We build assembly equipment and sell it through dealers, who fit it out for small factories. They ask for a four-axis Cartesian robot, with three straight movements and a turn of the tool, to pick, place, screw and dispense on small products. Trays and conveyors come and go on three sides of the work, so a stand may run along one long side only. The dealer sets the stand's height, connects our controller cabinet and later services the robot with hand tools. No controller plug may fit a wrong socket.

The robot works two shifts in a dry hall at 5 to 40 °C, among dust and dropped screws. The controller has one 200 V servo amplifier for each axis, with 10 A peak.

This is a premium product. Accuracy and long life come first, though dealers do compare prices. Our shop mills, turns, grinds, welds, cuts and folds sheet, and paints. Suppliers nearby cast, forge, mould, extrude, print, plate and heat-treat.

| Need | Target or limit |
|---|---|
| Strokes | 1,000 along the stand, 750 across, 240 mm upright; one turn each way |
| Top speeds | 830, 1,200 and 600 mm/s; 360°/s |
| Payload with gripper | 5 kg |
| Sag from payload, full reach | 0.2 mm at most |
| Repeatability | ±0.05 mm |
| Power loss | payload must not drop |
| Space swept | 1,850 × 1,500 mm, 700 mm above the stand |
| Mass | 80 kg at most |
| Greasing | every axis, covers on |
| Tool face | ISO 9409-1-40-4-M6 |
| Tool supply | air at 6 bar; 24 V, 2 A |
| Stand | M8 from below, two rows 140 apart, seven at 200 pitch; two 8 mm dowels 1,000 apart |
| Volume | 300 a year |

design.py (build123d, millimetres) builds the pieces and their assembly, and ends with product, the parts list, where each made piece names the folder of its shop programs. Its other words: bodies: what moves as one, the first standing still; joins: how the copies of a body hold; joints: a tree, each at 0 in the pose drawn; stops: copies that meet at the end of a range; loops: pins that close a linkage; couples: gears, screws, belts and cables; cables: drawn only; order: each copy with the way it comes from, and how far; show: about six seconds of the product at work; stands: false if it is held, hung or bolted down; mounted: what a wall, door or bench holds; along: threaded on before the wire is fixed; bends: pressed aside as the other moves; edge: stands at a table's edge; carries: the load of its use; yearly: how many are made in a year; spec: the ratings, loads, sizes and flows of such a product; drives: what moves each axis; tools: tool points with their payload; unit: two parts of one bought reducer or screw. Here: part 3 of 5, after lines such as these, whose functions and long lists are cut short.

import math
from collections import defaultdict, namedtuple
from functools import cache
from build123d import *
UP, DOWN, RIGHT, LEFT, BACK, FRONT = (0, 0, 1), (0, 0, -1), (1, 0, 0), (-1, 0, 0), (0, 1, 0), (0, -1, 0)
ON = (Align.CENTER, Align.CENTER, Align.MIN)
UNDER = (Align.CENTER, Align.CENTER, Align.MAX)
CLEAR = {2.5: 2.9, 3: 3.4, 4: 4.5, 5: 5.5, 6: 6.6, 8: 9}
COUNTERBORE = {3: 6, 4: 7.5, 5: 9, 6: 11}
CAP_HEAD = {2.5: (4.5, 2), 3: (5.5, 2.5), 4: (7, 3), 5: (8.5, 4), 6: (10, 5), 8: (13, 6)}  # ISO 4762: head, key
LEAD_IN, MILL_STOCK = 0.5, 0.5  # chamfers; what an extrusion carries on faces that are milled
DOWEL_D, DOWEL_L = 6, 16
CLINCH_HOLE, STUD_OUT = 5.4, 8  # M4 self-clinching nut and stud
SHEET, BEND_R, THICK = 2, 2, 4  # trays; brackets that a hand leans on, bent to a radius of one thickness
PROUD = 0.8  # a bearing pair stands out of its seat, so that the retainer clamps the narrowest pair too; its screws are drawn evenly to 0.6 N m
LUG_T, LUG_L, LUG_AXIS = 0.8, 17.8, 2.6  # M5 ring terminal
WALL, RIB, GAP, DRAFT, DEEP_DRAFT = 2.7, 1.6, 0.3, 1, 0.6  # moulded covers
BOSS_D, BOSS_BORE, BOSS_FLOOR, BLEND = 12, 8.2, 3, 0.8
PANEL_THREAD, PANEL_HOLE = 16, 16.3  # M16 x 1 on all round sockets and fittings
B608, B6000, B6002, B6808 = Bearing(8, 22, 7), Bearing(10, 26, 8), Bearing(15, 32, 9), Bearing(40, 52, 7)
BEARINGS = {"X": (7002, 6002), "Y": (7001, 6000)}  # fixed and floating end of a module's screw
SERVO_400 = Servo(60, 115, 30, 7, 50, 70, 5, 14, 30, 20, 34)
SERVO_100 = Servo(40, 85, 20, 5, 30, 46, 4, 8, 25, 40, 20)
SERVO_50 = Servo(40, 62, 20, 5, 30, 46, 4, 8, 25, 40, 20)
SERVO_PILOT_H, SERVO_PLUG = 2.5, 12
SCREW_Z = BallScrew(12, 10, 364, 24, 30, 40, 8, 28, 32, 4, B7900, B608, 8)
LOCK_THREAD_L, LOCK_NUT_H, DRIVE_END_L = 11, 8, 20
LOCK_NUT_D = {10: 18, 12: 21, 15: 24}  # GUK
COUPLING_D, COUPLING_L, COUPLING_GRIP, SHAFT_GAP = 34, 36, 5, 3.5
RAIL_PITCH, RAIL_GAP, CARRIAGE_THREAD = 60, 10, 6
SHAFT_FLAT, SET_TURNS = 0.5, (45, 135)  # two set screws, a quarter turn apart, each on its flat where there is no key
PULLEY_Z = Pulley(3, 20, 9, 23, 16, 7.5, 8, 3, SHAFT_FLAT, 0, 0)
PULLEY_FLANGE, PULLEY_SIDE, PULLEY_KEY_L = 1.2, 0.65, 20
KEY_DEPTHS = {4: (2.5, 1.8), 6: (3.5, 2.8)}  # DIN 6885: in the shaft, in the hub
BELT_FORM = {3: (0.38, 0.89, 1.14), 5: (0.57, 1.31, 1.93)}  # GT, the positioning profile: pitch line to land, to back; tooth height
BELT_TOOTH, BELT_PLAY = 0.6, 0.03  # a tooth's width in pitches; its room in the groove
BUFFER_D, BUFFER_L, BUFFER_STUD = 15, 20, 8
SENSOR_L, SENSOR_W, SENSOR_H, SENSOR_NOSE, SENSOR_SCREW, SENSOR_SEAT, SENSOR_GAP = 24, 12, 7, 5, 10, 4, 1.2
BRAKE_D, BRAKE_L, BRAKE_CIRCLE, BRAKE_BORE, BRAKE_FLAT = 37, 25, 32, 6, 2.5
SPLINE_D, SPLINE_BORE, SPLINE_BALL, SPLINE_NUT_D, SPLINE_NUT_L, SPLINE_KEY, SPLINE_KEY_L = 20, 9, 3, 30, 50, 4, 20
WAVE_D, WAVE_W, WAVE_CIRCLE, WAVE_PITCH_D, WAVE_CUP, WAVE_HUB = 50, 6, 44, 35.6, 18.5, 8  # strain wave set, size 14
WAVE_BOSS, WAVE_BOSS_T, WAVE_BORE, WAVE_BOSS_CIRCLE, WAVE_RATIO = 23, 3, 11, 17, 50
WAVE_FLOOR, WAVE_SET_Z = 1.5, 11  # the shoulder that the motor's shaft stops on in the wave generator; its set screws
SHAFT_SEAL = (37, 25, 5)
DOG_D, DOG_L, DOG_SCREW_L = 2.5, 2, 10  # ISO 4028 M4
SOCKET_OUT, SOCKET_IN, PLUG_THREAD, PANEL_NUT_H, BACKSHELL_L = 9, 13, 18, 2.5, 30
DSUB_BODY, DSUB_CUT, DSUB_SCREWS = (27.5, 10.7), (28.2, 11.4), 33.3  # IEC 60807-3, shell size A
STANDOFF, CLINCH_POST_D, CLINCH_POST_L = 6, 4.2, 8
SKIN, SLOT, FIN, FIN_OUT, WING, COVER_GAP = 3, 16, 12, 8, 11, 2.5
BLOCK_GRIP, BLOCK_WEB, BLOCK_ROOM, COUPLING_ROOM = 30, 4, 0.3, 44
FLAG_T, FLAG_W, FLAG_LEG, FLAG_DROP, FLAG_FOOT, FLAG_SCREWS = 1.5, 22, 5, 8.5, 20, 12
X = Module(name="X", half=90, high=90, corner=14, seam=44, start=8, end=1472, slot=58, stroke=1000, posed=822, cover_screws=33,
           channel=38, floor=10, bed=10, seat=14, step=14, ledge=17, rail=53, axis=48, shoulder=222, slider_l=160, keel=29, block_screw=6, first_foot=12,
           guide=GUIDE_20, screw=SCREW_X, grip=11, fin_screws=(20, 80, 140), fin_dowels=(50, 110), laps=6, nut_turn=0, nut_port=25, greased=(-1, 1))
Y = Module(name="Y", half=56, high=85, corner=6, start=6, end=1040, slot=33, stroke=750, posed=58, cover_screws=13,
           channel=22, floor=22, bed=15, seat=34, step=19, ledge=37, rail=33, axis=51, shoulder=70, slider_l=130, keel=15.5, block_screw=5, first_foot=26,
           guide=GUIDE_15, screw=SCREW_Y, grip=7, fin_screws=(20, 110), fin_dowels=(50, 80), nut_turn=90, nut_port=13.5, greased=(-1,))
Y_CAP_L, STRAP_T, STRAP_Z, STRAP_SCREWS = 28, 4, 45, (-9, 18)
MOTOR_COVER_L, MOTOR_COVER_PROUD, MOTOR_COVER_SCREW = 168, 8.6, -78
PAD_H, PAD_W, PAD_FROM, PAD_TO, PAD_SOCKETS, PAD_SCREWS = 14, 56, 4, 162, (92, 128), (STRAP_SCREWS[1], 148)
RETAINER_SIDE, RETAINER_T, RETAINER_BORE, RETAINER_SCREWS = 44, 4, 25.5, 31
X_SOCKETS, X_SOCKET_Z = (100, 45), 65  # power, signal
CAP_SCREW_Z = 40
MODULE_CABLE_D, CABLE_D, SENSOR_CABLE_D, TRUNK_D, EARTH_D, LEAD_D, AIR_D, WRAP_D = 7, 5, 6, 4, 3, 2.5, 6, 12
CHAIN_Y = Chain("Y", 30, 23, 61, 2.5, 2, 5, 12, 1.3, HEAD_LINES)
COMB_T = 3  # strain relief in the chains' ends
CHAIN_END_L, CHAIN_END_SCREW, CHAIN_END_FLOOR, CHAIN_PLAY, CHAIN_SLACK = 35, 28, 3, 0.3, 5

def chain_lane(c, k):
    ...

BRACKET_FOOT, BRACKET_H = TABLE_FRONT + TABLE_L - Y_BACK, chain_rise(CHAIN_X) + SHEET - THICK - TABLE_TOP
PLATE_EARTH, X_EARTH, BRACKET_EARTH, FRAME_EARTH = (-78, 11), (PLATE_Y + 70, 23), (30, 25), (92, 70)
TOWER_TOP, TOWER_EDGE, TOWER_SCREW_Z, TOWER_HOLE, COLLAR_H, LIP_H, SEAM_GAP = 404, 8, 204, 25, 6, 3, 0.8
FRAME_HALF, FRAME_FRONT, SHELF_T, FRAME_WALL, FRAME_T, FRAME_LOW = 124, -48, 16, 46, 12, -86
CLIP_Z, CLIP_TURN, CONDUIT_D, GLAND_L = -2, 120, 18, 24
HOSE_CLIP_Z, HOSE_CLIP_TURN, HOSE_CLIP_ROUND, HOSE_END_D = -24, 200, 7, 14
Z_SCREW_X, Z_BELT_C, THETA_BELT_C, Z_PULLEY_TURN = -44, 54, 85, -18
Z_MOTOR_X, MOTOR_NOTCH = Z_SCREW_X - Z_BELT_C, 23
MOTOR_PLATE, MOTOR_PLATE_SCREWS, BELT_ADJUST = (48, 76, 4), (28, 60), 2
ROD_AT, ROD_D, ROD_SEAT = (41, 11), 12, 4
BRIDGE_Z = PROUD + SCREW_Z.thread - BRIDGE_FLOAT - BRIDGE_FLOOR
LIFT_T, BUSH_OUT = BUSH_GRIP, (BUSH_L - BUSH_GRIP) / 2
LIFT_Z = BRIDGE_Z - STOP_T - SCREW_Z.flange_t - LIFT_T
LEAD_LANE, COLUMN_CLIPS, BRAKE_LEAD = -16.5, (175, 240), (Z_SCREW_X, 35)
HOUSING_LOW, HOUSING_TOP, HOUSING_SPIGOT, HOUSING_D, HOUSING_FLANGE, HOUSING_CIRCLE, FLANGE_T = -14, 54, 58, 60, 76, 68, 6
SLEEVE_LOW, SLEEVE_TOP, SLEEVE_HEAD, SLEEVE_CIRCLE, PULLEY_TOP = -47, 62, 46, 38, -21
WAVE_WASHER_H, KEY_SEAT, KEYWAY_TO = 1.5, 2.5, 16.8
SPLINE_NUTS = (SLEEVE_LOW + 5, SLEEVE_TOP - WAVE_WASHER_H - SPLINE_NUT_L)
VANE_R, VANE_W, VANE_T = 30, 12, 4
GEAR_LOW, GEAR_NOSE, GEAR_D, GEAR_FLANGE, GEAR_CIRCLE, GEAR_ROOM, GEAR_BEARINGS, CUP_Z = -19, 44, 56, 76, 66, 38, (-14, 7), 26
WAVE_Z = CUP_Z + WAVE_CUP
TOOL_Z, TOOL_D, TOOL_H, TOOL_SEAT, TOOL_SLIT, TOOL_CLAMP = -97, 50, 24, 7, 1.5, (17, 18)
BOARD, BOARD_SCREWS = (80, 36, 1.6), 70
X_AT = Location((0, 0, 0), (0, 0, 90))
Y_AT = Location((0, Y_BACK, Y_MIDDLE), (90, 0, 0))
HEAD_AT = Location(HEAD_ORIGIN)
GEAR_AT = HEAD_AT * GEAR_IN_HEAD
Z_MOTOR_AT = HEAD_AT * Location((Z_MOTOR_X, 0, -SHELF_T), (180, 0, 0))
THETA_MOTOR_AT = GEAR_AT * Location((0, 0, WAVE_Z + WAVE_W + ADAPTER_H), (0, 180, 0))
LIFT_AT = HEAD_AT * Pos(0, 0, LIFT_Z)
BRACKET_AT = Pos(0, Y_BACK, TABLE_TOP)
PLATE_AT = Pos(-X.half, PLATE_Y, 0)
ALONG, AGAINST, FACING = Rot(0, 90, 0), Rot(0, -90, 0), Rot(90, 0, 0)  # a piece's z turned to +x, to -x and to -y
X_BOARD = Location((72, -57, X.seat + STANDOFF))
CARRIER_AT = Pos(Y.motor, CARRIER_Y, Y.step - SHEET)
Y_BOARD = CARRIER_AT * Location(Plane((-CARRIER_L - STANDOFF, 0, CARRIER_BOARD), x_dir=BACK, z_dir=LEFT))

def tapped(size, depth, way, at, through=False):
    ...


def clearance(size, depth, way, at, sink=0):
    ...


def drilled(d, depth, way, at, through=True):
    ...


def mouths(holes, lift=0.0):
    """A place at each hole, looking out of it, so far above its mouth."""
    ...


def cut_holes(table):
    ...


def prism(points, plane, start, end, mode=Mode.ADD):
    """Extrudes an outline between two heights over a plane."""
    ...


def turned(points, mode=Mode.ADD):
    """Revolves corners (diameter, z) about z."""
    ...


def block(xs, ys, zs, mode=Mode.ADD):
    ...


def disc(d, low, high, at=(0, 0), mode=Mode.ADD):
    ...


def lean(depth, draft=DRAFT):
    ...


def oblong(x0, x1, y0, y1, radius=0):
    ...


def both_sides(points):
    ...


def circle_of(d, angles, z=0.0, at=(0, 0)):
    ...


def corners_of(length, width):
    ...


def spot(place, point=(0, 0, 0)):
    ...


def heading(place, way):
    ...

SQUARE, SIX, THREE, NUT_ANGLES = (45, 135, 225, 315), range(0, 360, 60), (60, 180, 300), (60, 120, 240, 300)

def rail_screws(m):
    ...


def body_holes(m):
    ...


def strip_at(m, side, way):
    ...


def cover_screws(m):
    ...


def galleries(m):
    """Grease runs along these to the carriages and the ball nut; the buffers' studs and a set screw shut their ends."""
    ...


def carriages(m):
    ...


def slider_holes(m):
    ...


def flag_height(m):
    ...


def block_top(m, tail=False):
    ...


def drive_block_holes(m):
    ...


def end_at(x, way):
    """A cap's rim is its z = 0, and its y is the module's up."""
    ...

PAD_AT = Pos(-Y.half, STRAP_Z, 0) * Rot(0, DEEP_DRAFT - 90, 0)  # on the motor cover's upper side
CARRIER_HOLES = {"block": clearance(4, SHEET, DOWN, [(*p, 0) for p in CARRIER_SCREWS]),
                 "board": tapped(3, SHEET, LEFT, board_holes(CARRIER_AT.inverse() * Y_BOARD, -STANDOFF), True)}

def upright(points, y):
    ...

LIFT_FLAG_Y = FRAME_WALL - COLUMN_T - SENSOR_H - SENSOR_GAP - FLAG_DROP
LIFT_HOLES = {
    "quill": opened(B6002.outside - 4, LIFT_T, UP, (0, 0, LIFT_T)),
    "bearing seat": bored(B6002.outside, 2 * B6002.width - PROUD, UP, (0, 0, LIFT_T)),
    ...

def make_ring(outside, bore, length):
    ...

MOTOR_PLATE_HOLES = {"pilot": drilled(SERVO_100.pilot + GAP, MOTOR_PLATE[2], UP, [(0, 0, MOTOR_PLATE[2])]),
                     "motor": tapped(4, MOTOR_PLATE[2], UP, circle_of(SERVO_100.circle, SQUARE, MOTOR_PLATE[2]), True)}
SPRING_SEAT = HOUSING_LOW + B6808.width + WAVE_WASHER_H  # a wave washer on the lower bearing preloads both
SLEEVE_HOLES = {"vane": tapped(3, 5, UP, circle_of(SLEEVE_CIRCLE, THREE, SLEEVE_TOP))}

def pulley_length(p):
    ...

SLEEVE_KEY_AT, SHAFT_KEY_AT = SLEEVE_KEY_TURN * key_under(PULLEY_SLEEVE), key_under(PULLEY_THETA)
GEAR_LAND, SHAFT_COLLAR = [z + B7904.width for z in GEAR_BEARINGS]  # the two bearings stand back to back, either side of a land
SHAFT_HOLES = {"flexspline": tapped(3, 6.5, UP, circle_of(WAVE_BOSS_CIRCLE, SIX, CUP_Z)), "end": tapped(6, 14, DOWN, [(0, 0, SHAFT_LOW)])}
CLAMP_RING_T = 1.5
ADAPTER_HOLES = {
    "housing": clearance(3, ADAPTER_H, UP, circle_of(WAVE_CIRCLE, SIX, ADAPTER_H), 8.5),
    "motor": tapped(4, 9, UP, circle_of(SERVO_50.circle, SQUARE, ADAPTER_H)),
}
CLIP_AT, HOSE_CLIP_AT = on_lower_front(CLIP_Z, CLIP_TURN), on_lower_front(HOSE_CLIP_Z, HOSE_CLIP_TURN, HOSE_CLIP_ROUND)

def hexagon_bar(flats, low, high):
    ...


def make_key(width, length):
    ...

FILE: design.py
def race(b):
    return b.bore + 0.32 * (b.outside - b.bore)


def ball_track(b, play=0.0):
    d, middle = race(b) + play, b.width / 2
    return [(d, 0), (d, middle - 1.2), (d - 1.4, middle - 0.4), (d - 1.4, middle + 0.4), (d, middle + 1.2), (d, b.width)]


@cache
def make_inner_ring(b):
    with BuildPart() as ring:
        turned([(b.bore, b.width), (b.bore, 0), *ball_track(b)])
        chamfer(ring.edges().filter_by(GeomType.CIRCLE).sort_by(SortBy.RADIUS)[:2], 0.3)
    return ring.part


@cache
def make_outer_ring(b):
    with BuildPart() as ring:
        turned([(b.outside, b.width), (b.outside, 0), *ball_track(b, 0.1)])
        chamfer(ring.edges().filter_by(GeomType.CIRCLE).sort_by(SortBy.RADIUS)[-2:], 0.3)
    return ring.part


@cache
def make_lock_nut(b):
    outside, high = LOCK_NUT_D[b.bore], LOCK_NUT_H
    with BuildPart() as nut:
        turned([(b.bore, 0), (race(b) - 0.4, 0), (race(b) - 0.4, 1), (outside, 1), (outside, high), (b.bore, high)])
        with Locations((0, 0, 1)):
            with PolarLocations(outside / 2, 4):
                Box(3, 3, high, align=ON, mode=Mode.SUBTRACT)
    return nut.part


def rail_section(g, play=0.0):
    w, n, h = g.width / 2 + play, g.waist / 2 + play, g.high
    return both_sides([(w, 0), (w, 0.45 * h), (n, 0.58 * h), (n, 0.68 * h), (w, 0.8 * h), (w, 0.95 * h + play), (w - 0.05 * h, h + play)])


def rail_holes(m):
    return clearance(m.guide.screw, m.guide.high, UP, [(x, 0, m.guide.high) for x in rail_screws(m)], m.guide.sink)


@cache
def make_rail(m):
    with BuildPart() as rail:
        prism(rail_section(m.guide), Plane.YZ, -m.rail_l / 2, m.rail_l / 2)
        cut_holes({"screw": rail_holes(m)})
    return rail.part


@cache
def make_carriage(g):
    with BuildPart() as carriage:
        block((-g.steel_l / 2, g.steel_l / 2), (-g.block_w / 2, g.block_w / 2), (g.gap, g.top))
        chamfer(carriage.edges().filter_by(Axis.X).group_by(Axis.Z)[-1], 0.6)
        block((-g.block_l / 2, g.block_l / 2), (0.7 - g.block_w / 2, g.block_w / 2 - 0.7), (g.gap, g.top - 1.2))  # end caps
        prism(rail_section(g, 0.05), Plane.YZ, -g.block_l / 2, g.block_l / 2, Mode.SUBTRACT)
        for at in corners_of(g.along, g.across):
            disc(g.screw, g.top - CARRIAGE_THREAD, g.top, at, Mode.SUBTRACT)
        disc(2.5, g.top - 3, g.top, mode=Mode.SUBTRACT)  # top grease port; its O-ring is left out
    return carriage.part


def journal(s):
    return 2 * s.fixed.width + LOCK_THREAD_L


def circlip_groove(b):
    return {15: 14.3, 10: 9.6}[b.bore]  # DIN 471


def cut_flats(d, turns, low, high):
    with Locations(*[Rot(0, 0, turn) for turn in turns]):
        block((d / 2 - SHAFT_FLAT, d), (-d / 2, d / 2), (low, high), Mode.SUBTRACT)


def make_ball_screw(s):
    """z = 0 is the shoulder on the fixed bearings; Z's screw runs on into the brake."""
    low, seat, tail = -journal(s) - DRIVE_END_L, s.thread + s.tail.width, s.tail.bore + 0.005  # k5
    drive = [(0, low), (s.drive_d - 1, low), (s.drive_d, low + LEAD_IN), (s.drive_d, -journal(s)), (s.fixed.bore, -journal(s)), (s.fixed.bore, 0)]
    thread = [(s.d - 0.4, 0), (s.d, 0.2), (s.d, s.thread - 0.2), (s.d - 0.4, s.thread), (tail, s.thread), (tail, seat)]
    if s is SCREW_Z:
        end = [(BRAKE_BORE, seat), (BRAKE_BORE, seat + 15), (BRAKE_BORE - 1, seat + 15.5), (0, seat + 15.5)]
    else:
        end = [(circlip_groove(s.tail), seat), (circlip_groove(s.tail), seat + 1.1), (tail, seat + 1.1), (tail, seat + 3.5), (tail - 1, seat + 4), (0, seat + 4)]
    with BuildPart() as screw:
        turned(drive + thread + end)
        if s is SCREW_Z:
            block((BRAKE_FLAT, s.d), (-s.d, s.d), (seat + 2, seat + 16), Mode.SUBTRACT)
            cut_flats(s.drive_d, [Z_PULLEY_TURN - turn for turn in SET_TURNS], -journal(s) - PULLEY_Z.hub + 1.5, -journal(s) - 1.5)
    return screw.part


def nut_port(m):
    return spot((on_screw(m, 0) * Rot(0, 0, m.nut_turn)).inverse(), (0, *galleries(m)[2]))[:2]


def make_ball_nut(s, port=None):
    with BuildPart() as nut:
        turned([(s.d + 0.1, -s.nut_l), (s.nut_d - 1.6, -s.nut_l), (s.nut_d - 0.03, 0.8 - s.nut_l), (s.nut_d - 0.03, 0), (s.flange_d, 0), (s.flange_d, s.flange_t), (s.d + 0.1, s.flange_t)])
        Box(s.flats, 2 * s.flange_d, 4 * s.nut_l, mode=Mode.INTERSECT)
        cut_holes({"screw": clearance(s.bolt, s.flange_t, UP, circle_of(s.circle, NUT_ANGLES, s.flange_t))})
        if port:
            disc(2.5, 0, s.flange_t / 2, port, Mode.SUBTRACT)
    return nut.part


COUPLING_SCREWS = [Pos(-COUPLING_GRIP, 10.5, way * 11) * AGAINST for way in (-1, 1)]

def make_coupling(s):
    """Two clamping hubs; two packs of steel discs between them take up 0.15 of offset."""
    half = COUPLING_L / 2
    with BuildPart() as coupling:
        turned([(SERVO_400.shaft, -half), (COUPLING_D, -half), (COUPLING_D, -3), (COUPLING_D - 6, -3), (COUPLING_D - 6, 3), (COUPLING_D, 3), (COUPLING_D, half), (s.drive_d, half), (s.drive_d, 0), (SERVO_400.shaft, 0)])
        for way in (-1, 1):
            block((-0.5, 0.5), (0, COUPLING_D), (way * 3, way * half), Mode.SUBTRACT)
        with Locations(*COUPLING_SCREWS):
            disc(COUNTERBORE[4], 0, COUPLING_D, mode=Mode.SUBTRACT)
            disc(CLEAR[4], -COUPLING_GRIP, 0, mode=Mode.SUBTRACT)
            disc(4, -COUPLING_D, 0, mode=Mode.SUBTRACT)
    return coupling.part


def servo_plugs(s):
    """Where the motor's two cables end."""
    return [(way * SERVO_PLUG / 2, (s.side + SERVO_PLUG) / 2, -s.plug) for way in (-1, 1)]


@cache
def make_servo_stator(s):
    """z = 0 is the flange's face, and the shaft points up."""
    half, back = s.side / 2, s.encoder - s.length
    with BuildPart() as stator:
        prism(oblong(-half, half, -half, half, 3), Plane.XY, back, 0)
        for x, y, _ in circle_of(s.circle + 3, SQUARE):  # flutes for the screws
            disc(CAP_HEAD[s.screw][0] + 4, back, -s.flange, (x, y), Mode.SUBTRACT)
        disc(s.pilot - 0.03, 0, SERVO_PILOT_H)
        for x, y, z in servo_plugs(s):
            block((x - 5, x + 5), (half - 1, half + SERVO_PLUG - 1), (z, z + SERVO_PLUG))
        disc(s.rotor + 1, back + 8, -10, mode=Mode.SUBTRACT)
        disc(s.shaft + 0.1, back, SERVO_PILOT_H, mode=Mode.SUBTRACT)
        cut_holes({"screw": clearance(s.screw, s.flange, UP, circle_of(s.circle, SQUARE))})
    return stator.part


@cache
def make_servo_rotor(s):
    back = s.encoder - s.length
    with BuildPart() as rotor:
        disc(s.shaft, back - 8, s.shaft_l)
        chamfer(rotor.edges().sort_by(Axis.Z)[-1], LEAD_IN)
        disc(s.rotor, back + 8.1, -10.1)  # magnets
        disc(0.6 * s.side, back - 8, back - 7)  # code disc
        if s is not SERVO_400:
            cut_flats(s.shaft, SET_TURNS, 5, s.shaft_l)
    return rotor.part


@cache
def make_servo_encoder(s):
    with BuildPart() as encoder:
        disc(0.88 * s.side, -s.length, s.encoder - s.length)
        fillet(encoder.edges().sort_by(Axis.Z)[0], 2)
        disc(0.7 * s.side, s.encoder - s.length - 10, s.encoder - s.length, mode=Mode.SUBTRACT)
    return encoder.part


@cache
def make_buffer():
    with BuildPart() as buffer:
        turned([(0, -BUFFER_STUD), (4, -BUFFER_STUD), (4, 0), (BUFFER_D, 0), (BUFFER_D, BUFFER_L, 2), (0, BUFFER_L)])
    return buffer.part


@cache
def make_sensor():
    """The origin lies under its sensing spot."""
    with BuildPart() as sensor:
        prism(oblong(SENSOR_NOSE - SENSOR_L, SENSOR_NOSE, -SENSOR_W / 2, SENSOR_W / 2, 1), Plane.XY, 0, SENSOR_H)
        cut_holes({"screw": clearance(3, SENSOR_H, UP, [(-SENSOR_SCREW, 0, SENSOR_H)], SENSOR_H - SENSOR_SEAT)})
    return sensor.part


def pitch_radius(p):
    return p.pitch * p.teeth / (2 * math.pi)


def belt_middle(p):
    return (p.hub + pulley_length(p)) / 2


def set_screws_at(radius, z):
    return [Rot(0, 0, turn) * Pos(radius, 0, z) * ALONG for turn in SET_TURNS]


def set_screw_places(p, length):
    return set_screws_at(p.bore / 2 + length, p.hub / 2) if p.set_screw else []


@cache
def make_pulley(p):
    land, _, tooth = BELT_FORM[p.pitch]
    tip, low, high = pitch_radius(p) - land, p.hub + PULLEY_FLANGE, pulley_length(p) - PULLEY_FLANGE
    with BuildPart() as pulley:
        with BuildSketch(Plane.XY.offset(low)):
            Circle(tip)
            with PolarLocations(tip, p.teeth, 180 / p.teeth + p.phase):
                SlotOverall(2 * tooth + 0.1, BELT_TOOTH * p.pitch + BELT_PLAY, mode=Mode.SUBTRACT)
        extrude(amount=high - low)
        disc(p.hub_d, 0, p.hub)
        disc(p.flange_d, p.hub, low)
        disc(p.flange_d, high, high + PULLEY_FLANGE)
        Hole(p.bore / 2)
        if p.key:
            block((0, p.bore / 2 + KEY_DEPTHS[p.key][1]), (-p.key / 2, p.key / 2), (0, high + PULLEY_FLANGE), Mode.SUBTRACT)
        for place in set_screw_places(p, -1):
            with Locations(place):
                Cylinder(p.set_screw / 2, p.hub_d, align=ON, mode=Mode.SUBTRACT)
    return pulley.part


def make_belt(p, centres):
    land, back, tooth = BELT_FORM[p.pitch]
    inner, outer = pitch_radius(p) - land, pitch_radius(p) + back
    teeth = [Location(((k + 0.5) * p.pitch, s * inner), 90) for k in range(round(centres / p.pitch)) for s in (-1, 1)]
    for k in range(p.teeth):
        turn = (k + 0.5) * 360 / p.teeth
        teeth.append(Pos(0 if 90 < turn < 270 else centres, 0) * Rot(0, 0, turn) * Pos(inner, 0))
    with BuildPart() as belt:
        with BuildSketch():
            with Locations((centres / 2, 0)):
                SlotCenterToCenter(centres, 2 * outer + 4)
                SlotCenterToCenter(centres, 2 * inner, mode=Mode.SUBTRACT)
            with Locations(*teeth):
                SlotOverall(2 * tooth, BELT_TOOTH * p.pitch)
            with Locations((centres / 2, 0)):
                SlotCenterToCenter(centres, 2 * outer, mode=Mode.INTERSECT)
        extrude(amount=p.belt / 2, both=True)
    return belt.part


QUILL_SHOULDER = LIFT_Z + LIFT_T + PROUD - 2 * B6002.width - TOOL_Z - TOOL_SEAT
QUILL_L = QUILL_SHOULDER + 2 * B6002.width + LOCK_THREAD_L


def make_quill():
    with BuildPart() as quill:
        turned([(SPLINE_BORE, 0), (SPLINE_D - 1, 0), (SPLINE_D, LEAD_IN), (SPLINE_D, QUILL_SHOULDER), (B6002.bore, QUILL_SHOULDER), (B6002.bore, QUILL_L - LEAD_IN), (B6002.bore - 1, QUILL_L), (SPLINE_BORE, QUILL_L)])
        for s in (-1, 1):  # ball tracks
            disc(SPLINE_BALL, 0, QUILL_SHOULDER, (s * SPLINE_D / 2, 0), Mode.SUBTRACT)
        cut_holes({"dog": drilled(DOG_D + 0.02, DOG_L, FRONT, [(0, -SPLINE_D / 2, TOOL_CLAMP[1] - TOOL_SEAT)], False)})  # clocks the tool flange and keeps it on
    return quill.part


SPLINE_KEY_AT = Pos(SPLINE_NUT_D / 2 - KEY_SEAT, 0, SPLINE_NUT_L / 2) * ALONG


@cache
def make_spline_nut():
    with BuildPart() as nut:
        add(make_ring(SPLINE_NUT_D - 0.02, SPLINE_D + 0.1, SPLINE_NUT_L))
        for s in (-1, 1):  # rows of balls
            disc(SPLINE_BALL - 0.1, 4, SPLINE_NUT_L - 4, (s * SPLINE_D / 2, 0))
        add(SPLINE_KEY_AT * make_key(SPLINE_KEY, SPLINE_KEY_L), mode=Mode.SUBTRACT)
    return nut.part


ROD_L = BRIDGE_Z + 2 * ROD_SEAT


def make_guide_rod():
    with BuildPart() as rod:
        disc(ROD_D - 0.02, 0, ROD_L)
        chamfer(rod.edges().filter_by(GeomType.CIRCLE), LEAD_IN)
        cut_holes({"low": tapped(5, 12, DOWN, [(0, 0, 0)]), "high": tapped(5, 12, UP, [(0, 0, ROD_L)])})
    return rod.part


def make_brake_body():
    """Friction flange, spacers, armature and coil; drawn with current, released."""
    posts = circle_of(BRAKE_CIRCLE, (0, 120, 240), BRAKE_L)
    with BuildPart() as body:
        disc(BRAKE_D, 0, 2)
        disc(BRAKE_D, 6, BRAKE_L)
        for x, y, _ in posts:
            disc(4.5, 2, 6, (x, y))
        Hole(6)
        cut_holes({"screw": clearance(2.5, BRAKE_L, UP, posts)})
    return body.part


def make_brake_rotor():
    with BuildPart() as rotor:
        turned([(BRAKE_BORE, 2.1), (26, 2.1), (26, 5.9), (10.5, 5.9), (10.5, 11), (BRAKE_BORE, 11)])
        block((BRAKE_FLAT, 4), (-2, 2), (2.1, 11))
    return rotor.part


def make_circular_spline():
    with BuildPart() as ring:
        disc(WAVE_D - 0.02, 0, WAVE_W)
        chamfer(ring.edges().filter_by(GeomType.CIRCLE), LEAD_IN)
        Hole(WAVE_PITCH_D / 2)
        cut_holes({"screw": clearance(3, WAVE_W, UP, circle_of(WAVE_CIRCLE, SIX, WAVE_W))})
    return ring.part


def make_flexspline():
    d, top = WAVE_PITCH_D - 0.3, WAVE_CUP + WAVE_W
    with BuildPart() as cup:
        turned([(WAVE_BORE + 0.8, 0), (WAVE_BOSS, 0), (WAVE_BOSS, 0.2), (d, 0.2, 2), (d, top), (d - 1, top), (d - 1, 0.7, 1.5), (WAVE_BOSS, 0.7), (WAVE_BOSS, WAVE_BOSS_T), (WAVE_BORE, WAVE_BOSS_T), (WAVE_BORE, 0.4)])
        cut_holes({"screw": clearance(3, WAVE_BOSS_T, UP, circle_of(WAVE_BOSS_CIRCLE, SIX, WAVE_BOSS_T))})
    return cup.part


def make_wave_generator():
    with BuildPart() as plug:
        disc(WAVE_PITCH_D - 1.6, 0, WAVE_W - 0.3)
        turned([(27, 4), (31, 4), (31, WAVE_W), (27, WAVE_W)], Mode.SUBTRACT)  # gap between the races
        disc(16, 0, WAVE_W + WAVE_HUB)
        Hole(SERVO_50.shaft / 4)
        disc(SERVO_50.shaft, WAVE_FLOOR, WAVE_W + WAVE_HUB, mode=Mode.SUBTRACT)
        with Locations(*set_screws_at(SERVO_50.shaft / 2 - 1, WAVE_SET_Z)):
            Cylinder(1.5, 6, align=ON, mode=Mode.SUBTRACT)
    return plug.part


def make_shaft_seal():
    outside, shaft, width = SHAFT_SEAL
    with BuildPart() as seal:
        turned([(shaft + 1, 0), (outside, 0), (outside, width - LEAD_IN), (outside - 0.6, width), (outside - 3, width), (outside - 3, 1.5), (shaft + 3.5, 1.5), (shaft + 3.5, 4), (shaft + 1, 4), (shaft - 0.3, 3)])
    return seal.part


@cache
def make_backshell():
    """Screws onto a socket's back, shuts its terminals in and grips the cable's sheath."""
    with BuildPart() as shell:
        turned([(PANEL_THREAD, 0), (19, 0), (19, 20, 1), (13, 20), (13, 22), (16, 22), (16, BACKSHELL_L, 3), (MODULE_CABLE_D, BACKSHELL_L), (MODULE_CABLE_D, 18), (PANEL_THREAD, 18)])
    return shell.part


@cache
def make_round_socket(poles, key=0):
    """z = 0 is the panel's face."""
    with BuildPart() as socket:
        turned([(0, -SOCKET_IN), (PANEL_THREAD, -SOCKET_IN), (PANEL_THREAD, 0), (21, 0), (21, 2), (PLUG_THREAD, 2), (PLUG_THREAD, SOCKET_OUT), (14, SOCKET_OUT), (14, 0), (0, 0)])
        with Locations(Rot(0, 0, key)):
            block((-1, 1), (5.5, 7.5), (0, SOCKET_OUT))  # key
        with PolarLocations(4.2, poles):
            Cylinder(0.5, 6, align=ON)
    return socket.part


@cache
def make_panel_nut():
    with BuildPart() as nut:
        hexagon_bar(19, -PANEL_NUT_H, 0)
        Hole(PANEL_THREAD / 2)
    return nut.part


@cache
def make_dsub(rows, pins=False):
    with BuildPart() as socket:
        prism(oblong(-19.6, 19.6, -6.3, 6.3, 1), Plane.XY, 0, 1)
        prism(oblong(-DSUB_BODY[0] / 2, DSUB_BODY[0] / 2, -DSUB_BODY[1] / 2, DSUB_BODY[1] / 2, 2.5), Plane.XY, -SOCKET_IN, 0)
        prism(both_sides([(11.3, -4, 2), (12.7, 4, 2)]), Plane.XY, 1, 7)
        prism(both_sides([(10.6, -3.2, 1.4), (11.7, 3.2, 1.4)]), Plane.XY, 2 if pins else 6.5, 7, Mode.SUBTRACT)
        for k, count in enumerate(rows):
            with Locations((0, 1.7 - 3.4 * k / (len(rows) - 1), 2)):
                with GridLocations(19 / (rows[0] - 1), 0, count, 1):
                    Cylinder(0.5, 4.5, align=ON, mode=Mode.ADD if pins else Mode.SUBTRACT)
        with GridLocations(DSUB_SCREWS, 0, 2, 1):
            Hole(1.6)
    return socket.part


Plug = namedtuple("Plug", "d shell rise reach")
PLUG_Y, PLUG_TOOL = Plug(26, 42, 70, 36), Plug(22, 20, 33, 36)


@cache
def make_plug_shell(p):
    with BuildPart() as shell:
        turned([(PLUG_THREAD, 2), (p.d + 2, 2), (p.d + 2, 17), (p.d, 17), (p.d, p.shell), (0, p.shell), (0, SOCKET_OUT + 0.5), (PLUG_THREAD, SOCKET_OUT + 0.5)])
    return shell.part


@cache
def make_plug_elbow(p):
    bend = p.d / 2 + 1
    with BuildPart() as elbow:
        with BuildLine(Plane.XZ):
            FilletPolyline((0, p.shell), (0, p.rise), (p.reach - 12, p.rise), radius=bend)
        with BuildSketch(Plane.XY.offset(p.shell)):
            Circle(p.d / 2)
        sweep()
        with Locations(Pos(p.reach - 12, 0, p.rise) * ALONG):
            Cone(p.d / 2 - 2, 6, 12, align=ON)
    return elbow.part


@cache
def make_bulkhead(outside, length, bore):
    """A straight fitting through a panel."""
    with BuildPart() as fitting:
        disc(PANEL_THREAD, -SOCKET_IN, 0)
        hexagon_bar(max(outside + 0.5, 19), 0, 5)
        disc(outside, 5, length)
        Hole(bore / 2)
    return fitting.part


def make_air_elbow():
    high = CHAIN_Y.high / 2
    with BuildPart() as elbow:
        disc(PANEL_THREAD, -SOCKET_IN, 0)
        hexagon_bar(19, 0, 4)
        disc(8, 4, high + 5)
        with Locations(Pos(0, 0, high) * ALONG):
            disc(7.6, 0, 18)
            disc(6, 6, 18, mode=Mode.SUBTRACT)
            disc(3.5, 0, 6, mode=Mode.SUBTRACT)
        disc(4, -SOCKET_IN, high + 2.5, mode=Mode.SUBTRACT)
    return elbow.part


CLIP_EYE, HOSE_CLIP_EYE = (16, CONDUIT_D / 2 + 1), (16, HOSE_END_D / 2 + 1.8)


def make_p_clip(d, eye):
    with BuildPart() as clip:
        block((-6, 6), (-6, eye[0]), (0, 2))
        with Locations(Pos(0, *eye) * ALONG):
            Cylinder(d / 2 + 0.9, 12)
            Cylinder(d / 2, 12, mode=Mode.SUBTRACT)
        disc(CLEAR[4], 0, 2, mode=Mode.SUBTRACT)
    return clip.part


def make_line_end(d, length, bore=0):
    """The plug or the push-in coupling at the end of a tool line."""
    with BuildPart() as end:
        turned([(bore, 0), (d - 3, 0), (d - 3, length / 2), (d, length / 2), (d, length, 1), (d - 5, length), (d - 5, 0.7 * length), (bore, 0.7 * length)])
    return end.part


def make_hole_plug():
    r = TOWER_HOLE - 0.1
    with BuildPart() as plug:
        turned([(0, 0), (r - 2.5, 0), (r - 2.5, -9.5), (r - 1, -9.5), (r + 1, -WALL - 0.6), (r, -WALL), (r, 0), (30, 0), (30, 1.5, 1), (0, 1.5)])
        with Locations((0, 0, -0.8)):
            with PolarLocations(TOWER_HOLE / 2, 6):
                Box(8, 2.3, 9, align=UNDER, mode=Mode.SUBTRACT)
    return plug.part


def add_cheeks(c, pin, to, outer):
    """A pair of cheeks from a round end at x = pin: the outer pair has eyes, the inner pair pins."""
    r, lane = c.high / 2, c.wide / 2 - (0 if outer else c.cheek + CHAIN_PLAY)
    for s in (-1, 1):
        block((pin, to), (s * (lane - c.cheek), s * lane), (-r, r))
        with Locations(Location((pin, 0, 0), (-90 * s, 0, 0))):
            disc(c.high, lane - c.cheek, lane)
            if outer:
                disc(0.35 * c.high + 2 * CHAIN_PLAY, lane - c.cheek, lane, mode=Mode.SUBTRACT)
            else:
                disc(0.35 * c.high, lane, c.wide / 2 - 0.5)


@cache
def make_chain_link(c):
    near, far, inner = c.high / 2 + 0.8, c.pitch - c.high / 2 - 0.8, c.wide / 2 - 2 * c.cheek
    with BuildPart() as link:
        add_cheeks(c, 0, far, False)
        add_cheeks(c, c.pitch, near, True)
        block((near, far), (-c.wide / 2, c.wide / 2), (-c.high / 2, c.high / 2))  # cross bars
        block((near, far), (CHAIN_PLAY - inner, inner - CHAIN_PLAY), (c.cheek - c.high / 2, c.high / 2 - c.cheek), Mode.SUBTRACT)
    return link.part


def make_chain_end(c, moving):
    way, inner = 1 if moving else -1, c.wide / 2 - c.cheek - CHAIN_PLAY
    comb = way * (c.high / 2 + 1), way * (c.high / 2 + 1 + COMB_T)
    with BuildPart() as end:
        block(comb, (-inner, inner), (way * c.high / 2, -way * max(c.lines) / 2))
        for k, d in enumerate(c.lines):  # the comb's slots pinch the sheaths
            block(comb, [chain_lane(c, k) + s * (d / 2 - 0.1) for s in (-1, 1)], (way * d / 2, -way * c.high), Mode.SUBTRACT)
        add_cheeks(c, 0, way * (CHAIN_END_L - 8), not moving)
        block((comb[0], way * CHAIN_END_L), (-c.wide / 2, c.wide / 2), (way * c.high / 2, way * (c.high / 2 - CHAIN_END_FLOOR)))
        with Locations(*[(way * CHAIN_END_SCREW, s * c.wide / 4) for s in (-1, 1)]):
            Hole(CLEAR[4] / 2)
    return end.part


# ================================================================ putting it together
AT, BODIES, JOINS, GROUPS = defaultdict(list), defaultdict(list, frame=[]), [], []
HERE, OVER = Location(), Rot(180, 0, 0)
CAP, BUTTON, SET = "Cap screw", "Button screw", "Set screw"


class Bench:
    """A sub-assembly: notes where each copy lies, which body carries it, and the way that it comes in."""

    def __init__(self, name, at, body):
        self.name, self.at, self.body, self.steps = name, at, body, []

    def copies(self, name, places, body=None):
        first = len(AT[name])
        AT[name] += [self.at * p for p in (places if isinstance(places, list) else [places])]
        names = [f"{name}-{k + 1}" for k in range(first, len(AT[name]))]
        BODIES[body or self.body] += names
        return names

    def step(self, names, way=None, travel=150, **more):
        self.steps.append({"put": names, **({"from": heading(self.at, way), "travel": travel} if way else {}), **more})

    def put(self, name, places=HERE, way=None, travel=150, body=None, join=None):
        names = self.copies(name, places, body)
        self.step(names, way, travel)
        JOINS.extend([copy, *join] for copy in names if join)
        return names[0]

    def screws(self, kind, length, place, holes, grip, body=None, travel=150, d=None):
        """A screw for each hole of the piece at place, its head so far above the hole's mouth."""
        self.put(f"{kind} M{d or holes.d}x{length}", [place * p for p in mouths(holes, grip)], heading(place, holes.way), travel, body)

    def dowels(self, piece, place, holes, body=None):
        self.put("Dowel pin", [place * p for p in mouths(holes, -DOWEL_L / 2)], heading(place, holes.way), body=body, join=(piece, "press"))

    def studded(self, name, place, holes, body):
        """A sheet with its studs pressed in."""
        bench = Bench(f"{name} with studs", self.at * place, body)
        sheet = bench.put(name)
        bench.put(f"Clinch stud M4x{holes.depth + STUD_OUT}", mouths(holes, -holes.depth), DOWN, join=(sheet, "press"))
        return bench

    def bearing(self, size, place, way, shaft_body, housing_body, travel=150, pressed_on=None):
        rings = self.copies(f"Bearing {size} inner", place, shaft_body) + self.copies(f"Bearing {size} outer", place, housing_body)
        self.step(rings, way, travel)
        if pressed_on:
            JOINS.append([rings[0], pressed_on, "press"])

    def motor(self, name, place, rotor_body, turn=0):
        parts = self.copies(f"{name} stator", place) + self.copies(f"{name} encoder", place) + self.copies(f"{name} rotor", place * Rot(0, 0, turn), rotor_body)
        self.step(parts, heading(place, DOWN), 200)
        return parts[-1]

    def through_panel(self, name, places, wall, room=150):
        self.put(name, places, heading(places[0], UP))
        self.put("Panel nut", [p * Pos(0, 0, -wall) for p in places], heading(places[0], DOWN), room)

    def sensors(self, places, holes_at, holes):
        self.put("Proximity sensor", places, heading(places[0], UP))
        self.screws(CAP, 10, holes_at, holes, SENSOR_SEAT)

    def board(self, place):
        way, posts = heading(place, UP), [place * Pos(s * BOARD_SCREWS / 2, 0, 0) for s in (-1, 1)]
        self.put("Standoff", [p * Pos(0, 0, -STANDOFF) for p in posts], way)
        self.put("Sensor board", place, way)
        self.put(f"{BUTTON} M3x6", [p * Pos(0, 0, BOARD[2]) for p in posts], way)

    def belt_drive(self, belt, belt_place, *pulleys):
        """Both pulleys are flanged, so they go onto their shafts with the belt round them."""
        drive = Bench(f"{belt} on its pulleys", self.at, self.body)
        drive.put(belt, belt_place)
        for name, _, place, body in pulleys:
            drive.put(name, place, UP, body=body)
        self.mount(drive, DOWN)
        for _, p, place, body in pulleys:
            length = (p.hub_d - p.bore) // 2
            for screw in set_screw_places(p, length - p.flat):
                self.put(f"{SET} M{p.set_screw}x{length}", place * screw, heading(place * screw, UP), body=body)

    def earth(self, lugs, length, body=None):
        lugs = [self.at.inverse() * lug for lug in lugs]
        for lug in lugs:
            self.put("Earth lug", lug, heading(lug, UP), 30, body)
        self.put(f"{CAP} M5x{length}", lugs[-1] * Pos(0, 0, LUG_T), heading(lugs[0], UP), 60, body)

    def mount(self, other, way, travel=200):
        GROUPS.append({"group": other.name, "steps": other.steps})
        self.step([f"@{other.name}"], way, travel)


def earth_lugs(place, at, out, *ways):
    """Ring terminals under one screw, on a masked spot of bare metal."""
    return [place * Location(Plane(at, x_dir=way, z_dir=out)) * Pos(0, 0, k * LUG_T) for k, way in enumerate(ways)]


PLATE_LUGS = earth_lugs(PLATE_AT, *upright([PLATE_EARTH], THICK), BACK, RIGHT, LEFT)
BODY_LUGS = earth_lugs(HERE, (-X.half, *X_EARTH), LEFT, (0, -2, -1))
BRACKET_LUGS = earth_lugs(BRACKET_AT, (*BRACKET_EARTH, BRACKET_H), UP, LEFT, (1, -1, 0))
FRAME_LUGS = earth_lugs(HEAD_AT, *upright([FRAME_EARTH], FRAME_WALL), FRONT, UP)
MODULE_SOCKETS = ("Power", "Encoder")


def on_screw(m, x, turn=ALONG):
    return Pos(x, 0, m.axis) * turn


def build_slider(m, at, fixed, carried):
    n, place, holes, g, spindle = m.name, Pos(m.slider, 0, 0), slider_holes(m), m.guide, f"{m.name} screw"
    bench = Bench(f"{n} slider with carriages and screw", at, carried)
    slider = bench.put(f"{n} slider", place)
    bench.dowels(slider, place, holes["fin dowel"])
    bench.put("Sensor flag", Location(Plane((m.slider, 0, flag_height(m)), x_dir=FRONT, z_dir=LEFT)), LEFT)
    bench.screws(BUTTON, 8, place, holes["flag"], FLAG_T)
    bench.screws(SET, 6, place, holes["gallery plug"], 0)
    for name, part in (("near buffer", "Buffer"), ("far buffer", "Buffer"), ("nipple -1", "Grease nipple"), ("nipple 1", "Grease nipple")):
        bench.put(part, [place * p for p in mouths(holes[name])], holes[name].way)
    bench.put(f"{n} carriage", [Pos(m.slider + x, y, m.seat) for x, y in carriages(m)], DOWN)
    threads = [(x + dx, y + dy, m.deck) for x, y in carriages(m) for dx, dy in corners_of(g.along, g.across)]
    bench.screws(CAP, m.grip + CARRIAGE_THREAD - 1, place, tapped(g.screw, CARRIAGE_THREAD, UP, threads), m.grip)
    nut = on_screw(m, m.slider + m.slider_l) * Rot(0, 0, m.nut_turn)
    bench.step(bench.copies(f"{n} ball screw", on_screw(m, m.collar), spindle) + bench.copies(f"{n} ball nut", nut), RIGHT, m.length)
    bench.screws(CAP, 4 * m.screw.bolt, place, holes["nut"], m.screw.flange_t)  # drawn tight last, once a run to each end has centred the nut
    bench.bearing(BEARINGS[n][1], on_screw(m, m.tail + PROUD), RIGHT, spindle, fixed, pressed_on=f"{n} ball screw-1")
    bench.put(f"Circlip {m.screw.tail.bore}", on_screw(m, m.tail + PROUD + m.screw.tail.width), RIGHT, body=spindle)
    return bench


def build_drive_block(m, at, fixed):
    bench, place, b = Bench(f"{m.name} fixed bearing", at, fixed), Pos(m.motor, 0, 0), m.screw.fixed
    bench.put(f"{m.name} drive block", place)
    for k in (2, 1):
        bench.bearing(BEARINGS[m.name][0], on_screw(m, m.collar - k * b.width), RIGHT, f"{m.name} screw", fixed)
    bench.put("Bearing retainer", on_screw(m, m.collar), RIGHT)
    bench.screws(CAP, 12, place, drive_block_holes(m)["retainer"], RETAINER_T + PROUD)
    return bench


def plug_at(m, side):
    return Location(Plane((m.greasing, side * m.half, m.gallery), z_dir=(0, side, 0)))


def build_side_cover(name, side):
    bench = Bench(f"X {name}", X_AT, "frame")
    cover = bench.put("X socket cover", Pos(X.start, 0, 0)) if side > 0 else bench.put("X side cover", Location((X.end, 0, 0), 180))
    bench.put("X sealing strip", strip_at(X, side, 1), RIGHT, X.length)
    bench.put("Grease plug", plug_at(X, side), (0, side, 0), join=(cover, "press"))
    for kind, x in zip(MODULE_SOCKETS, X_SOCKETS) if side > 0 else []:
        bench.through_panel(f"{kind} inlet", [Location(Plane((x, X.half, X_SOCKET_Z), x_dir=RIGHT, z_dir=BACK))], SKIN, 12)
    return bench


def build_top_cover(m, at, fixed):
    bench = Bench(f"{m.name} top cover with strips", at, fixed)
    cover = bench.put(f"{m.name} top cover", Pos(m.start, 0, m.high - SKIN))
    if m is Y:
        bench.put("Clinch standoff", Pos(MOTOR_COVER_SCREW, 0, m.high - SKIN), DOWN, join=(cover, "press"))
    bench.put(f"{m.name} sealing strip", [strip_at(m, s, -1) for s in (-1, 1)], RIGHT, m.length)
    return bench


def build_module(m, at, fixed, carried):
    n, spindle, base, holes = m.name, f"{m.name} screw", Pos(m.start, 0, 0), body_holes(m)
    bench, g = Bench(f"{n} module", at, fixed), m.guide
    body = bench.put(f"{n} body", base)
    if m is X:
        bench.put("Lead clip", [Pos(x, LEAD_LANE, m.floor) for x in range(m.first + 90, m.first + m.stroke - 40, 200)], UP, join=(body, "glue"))
    bench.sensors([Pos(x, 0, m.bed) for x in m.sensors], base, holes["sensor"])
    bench.dowels(body, base, holes["tail dowel"])
    bench.put(f"{n} tail block", Pos(m.stop, 0, 0), UP)
    bench.screws(CAP, 40, base, holes["tail block"], BLOCK_GRIP)
    bench.put(f"{n} rail", [Pos(m.middle, s * m.rail, m.seat) for s in (1, -1)], UP)
    bench.screws(CAP, 4 * g.screw, base, holes["rail"], g.high - g.sink)
    bench.mount(build_slider(m, at, fixed, carried), LEFT, m.length + 100)
    bench.mount(build_drive_block(m, at, fixed), LEFT, 260)
    bench.put(f"Lock nut M{m.screw.fixed.bore}", on_screw(m, m.collar - 2 * m.screw.fixed.width, AGAINST), LEFT, 260, spindle)
    between = on_screw(m, m.motor + SERVO_400.shaft_l + SHAFT_GAP / 2)
    coupling = bench.put(f"{n} coupling", between, LEFT, 260, spindle, (f"{n} ball screw-1", "clamp"))
    JOINS.append([coupling, bench.motor("Module motor", on_screw(m, m.motor), spindle), "clamp"])
    bench.screws(CAP, 16, Pos(m.motor, 0, 0), drive_block_holes(m)["motor"], SERVO_400.flange)
    bench.put(f"{CAP} M4x12", [between * p for p in COUPLING_SCREWS], UP, body=spindle)
    if m is X:
        bench.put("X end plate", base, UP)
        bench.board(X_BOARD)
    bench.screws(CAP, 40, base, holes["drive block"], BLOCK_GRIP)  # drawn tight with the drive block pushed against its shoulder
    if m is X:
        for name, side in (("right cover", -1), ("left cover", 1)):
            bench.mount(build_side_cover(name, side), holes[name].way)
            bench.screws(BUTTON, 10, base, holes[name], SKIN)
        bench.put("Motor shield", Pos(m.start, 0, block_top(m)), UP)
    else:
        bench.put("Y sealing strip", [strip_at(m, s, 1) for s in (-1, 1)], RIGHT, m.length)
        bench.put("Grease plug", plug_at(m, -1), FRONT, join=(body, "press"))
    bench.mount(build_top_cover(m, at, fixed), RIGHT, m.length + 100)
    bench.put(f"{BUTTON} M4x10", [Pos(x, s * m.cover_screws, m.high) for x in cover_screws(m) for s in (-1, 1)], UP)
    return bench


def build_x():
    bench = build_module(X, X_AT, "frame", "X table")
    for place in (end_at(X.start, -1), end_at(X.end, 1)):
        bench.put("X end cap", place, heading(place, UP))
        bench.put(f"{BUTTON} M4x10", place * Pos(0, CAP_SCREW_Z, BOSS_FLOOR), heading(place, UP))
    return bench


MOTOR_COVER_AT = end_at(Y.start, -1)
Y_SOCKETS = [MOTOR_COVER_AT * PAD_AT * Pos(x, 0, PAD_H) for x in PAD_SOCKETS]


def build_y():
    bench, pad_at = build_module(Y, Y_AT, "X table", "head"), MOTOR_COVER_AT * PAD_AT
    pad, cover = Bench("pad with sockets", Y_AT, "X table"), Bench("motor cover with pad", Y_AT * MOTOR_COVER_AT, "X table")
    pad.put("Socket pad", pad_at)
    for kind, place in zip(MODULE_SOCKETS, Y_SOCKETS):
        pad.through_panel(f"{kind} socket", [place], WALL)
    cover.put("Motor cover")
    cover.mount(pad, LEFT)
    cover.put(f"{BUTTON} M4x12", PAD_AT * Pos(PAD_SCREWS[1], 0, BOSS_FLOOR), heading(PAD_AT, UP))
    cover.put("Stop nut M4", PAD_AT * Pos(PAD_SCREWS[1], 0, -WALL) * OVER, heading(PAD_AT, DOWN), 40)
    bench.put("Board carrier", CARRIER_AT, DOWN)
    bench.screws(BUTTON, 10, CARRIER_AT, CARRIER_HOLES["block"], 0, d=4)
    bench.board(Y_BOARD)
    straps = {s: [Location(Plane((x, s * (Y.half - SKIN - STRAP_T), STRAP_Z), x_dir=way, z_dir=(0, s, 0))) for x, way in ((Y.start, LEFT), (Y.end, RIGHT))] for s in (-1, 1)}
    for s, places in straps.items():
        bench.put("Cover strap", places[0], LEFT)
        bench.put("Cover strap", places[1], RIGHT)
        bench.put(f"{BUTTON} M4x10", [p * Pos(STRAP_SCREWS[0], 0, STRAP_T + SKIN) for p in places], (0, s, 0))
    bench.put("Y end cap", end_at(Y.end, 1), RIGHT)
    bench.mount(cover, LEFT)
    for s, places in straps.items():
        heads = [p * Pos(STRAP_SCREWS[1], 0, STRAP_T + SKIN - lean(STRAP_SCREWS[1], DEEP_DRAFT)) for p in places]
        bench.put(f"{BUTTON} M4x10", [heads[0] * Pos(0, 0, BOSS_FLOOR), heads[1]] if s > 0 else heads[1:], (0, s, 0))  # over the X table the strap only locates the cover
    bench.put(f"{BUTTON} M3x6", Pos(MOTOR_COVER_SCREW, 0, Y.high + MOTOR_COVER_PROUD - lean(Y.start - MOTOR_COVER_SCREW, DEEP_DRAFT)), UP)
    bench.dowels("Y body-1", Pos(Y.start, 0, 0), body_holes(Y)["bracket dowel"])
    return bench


def build_spline():
    bench = Bench("spline cartridge", HEAD_AT, "sleeve")
    bench.put("Spline sleeve")
    bench.put("Circlip 30", Pos(0, 0, SPLINE_NUTS[0] - 1.2), DOWN)
    for name, z in zip(("lower", "upper"), SPLINE_NUTS):
        keyed = Bench(f"{name} spline nut with key", HEAD_AT * Pos(0, 0, z), "sleeve")
        keyed.put("Spline nut")
        keyed.put("Key 4x20", SPLINE_KEY_AT, RIGHT)
        bench.mount(keyed, UP)
        bench.put("Nut spacer" if name == "lower" else "Wave washer 30", Pos(0, 0, z + SPLINE_NUT_L), UP)
    bench.put("Home vane", Pos(0, 0, SLEEVE_TOP + VANE_T) * OVER, UP)
    bench.screws(BUTTON, 8, HERE, SLEEVE_HOLES["vane"], VANE_T)
    bench.bearing(6808, Pos(0, 0, HOUSING_TOP - B6808.width), DOWN, "sleeve", "head")
    bench.put("Spline housing", HERE, DOWN, body="head")
    bench.put("Wave washer 52", Pos(0, 0, SPRING_SEAT - WAVE_WASHER_H), DOWN, body="head")
    bench.bearing(6808, Pos(0, 0, HOUSING_LOW), DOWN, "sleeve", "head")
    bench.put("Circlip 40", Pos(0, 0, HOUSING_LOW) * OVER, DOWN)
    bench.put("Key 4x20", SLEEVE_KEY_AT, LEFT)
    return bench


def build_theta_motor():
    bench, place = Bench("theta motor with wave generator", GEAR_AT, "head"), GEAR_AT.inverse() * THETA_MOTOR_AT
    bench.motor("Theta motor", place, "theta rotor")
    bench.put("Pilot ring", place, DOWN, join=("Theta motor stator-1", "glue"))
    bench.put("Wave generator", Pos(0, 0, WAVE_Z), DOWN, body="theta rotor")
    for screw in set_screws_at(SERVO_50.shaft / 2 - SHAFT_FLAT + 4, WAVE_Z + WAVE_SET_Z):
        bench.put(f"{SET} M3x4", screw, heading(screw, UP), body="theta rotor")
    return bench

def build_gear():
    bench, adapter, output = Bench("theta gear", GEAR_AT, "head"), Pos(0, 0, WAVE_Z + WAVE_W), "gear output"
    housing = bench.put("Gear housing")
    bench.bearing(7904, Pos(0, 0, GEAR_BEARINGS[1]), UP, output, "head")
    bench.put("Output shaft", HERE, UP, body=output)
    bench.put("Bearing spacer", Pos(0, 0, GEAR_LAND), DOWN, body=output)
    bench.bearing(7904, Pos(0, 0, GEAR_BEARINGS[0]), DOWN, output, "head")
    bench.put("Seal collar", Pos(0, 0, PULLEY_TOP), DOWN, body=output)
    bench.put("Shaft seal", Pos(0, 0, GEAR_LOW), DOWN, join=(housing, "press"))
    bench.put("Key 6x20", SHAFT_KEY_AT, RIGHT, body=output)
    bench.put("Flexspline", Pos(0, 0, CUP_Z), UP, body=output)
    bench.put("Clamp ring", Pos(0, 0, CUP_Z + WAVE_BOSS_T), UP, body=output)
    bench.screws(CAP, 10, HERE, SHAFT_HOLES["flexspline"], WAVE_BOSS_T + CLAMP_RING_T, output)
    bench.put("Circular spline", Pos(0, 0, WAVE_Z), UP)
    bench.put("Motor adapter", adapter, UP)
    bench.screws(CAP, 25, adapter, ADAPTER_HOLES["housing"], -ADAPTER_HOLES["housing"].sink, d=3)
    bench.mount(build_theta_motor(), UP)
    bench.screws(CAP, 12, adapter, ADAPTER_HOLES["motor"], SERVO_50.flange)
    return bench


def build_lift():
    bench, top = Bench("lift with quill and screw", LIFT_AT, "lift"), Pos(0, 0, LIFT_T + PROUD)
    bench.put("Lift plate")
    bush = bench.put("Linear bush", Pos(*ROD_AT, -BUSH_OUT), UP)
    for place in (Pos(*ROD_AT, LIFT_T), Pos(*ROD_AT, 0) * OVER):  # each circlip snaps into its groove
        bench.put("Circlip 21", place, heading(place, UP), join=(bush, "snap"))
    bench.put("Sensor flag", Pos(0, LIFT_FLAG_Y, 0) * OVER, DOWN)
    bench.screws(BUTTON, 8, HERE, LIFT_HOLES["flag"], FLAG_T)
    for k in (2, 1):
        bench.bearing(6002, top * Pos(0, 0, -k * B6002.width), UP, "quill", "lift")
    bench.put("Bearing retainer", top, UP)
    bench.screws(CAP, 12, HERE, LIFT_HOLES["retainer"], RETAINER_T + PROUD)
    bench.put("Quill", Pos(0, 0, TOOL_Z + TOOL_SEAT - LIFT_Z), DOWN, body="quill")
    bench.put("Lock nut M15", top, UP, body="quill")
    bench.step(bench.copies("Z ball screw", Pos(Z_SCREW_X, 0, PROUD - LIFT_Z), "Z screw") + bench.copies("Z ball nut", Pos(Z_SCREW_X, 0, LIFT_T)), UP, 450)
    bench.screws(BUTTON, 16, HERE, LIFT_HOLES["nut"], SCREW_Z.flange_t)
    return bench


def build_z_motor():
    bench, plate = Bench("Z motor on its plate", HEAD_AT, "head"), Pos(Z_MOTOR_X, 0, -SHELF_T - MOTOR_PLATE[2])
    bench.put("Motor plate", plate)
    bench.motor("Z motor", HEAD_AT.inverse() * Z_MOTOR_AT, "Z rotor", -Z_PULLEY_TURN)
    bench.screws(CAP, 10, plate, MOTOR_PLATE_HOLES["motor"], SERVO_100.flange)
    return bench


HOSE_END_AT = HOSE_CLIP_AT * Pos(-8, *HOSE_CLIP_EYE) * ALONG
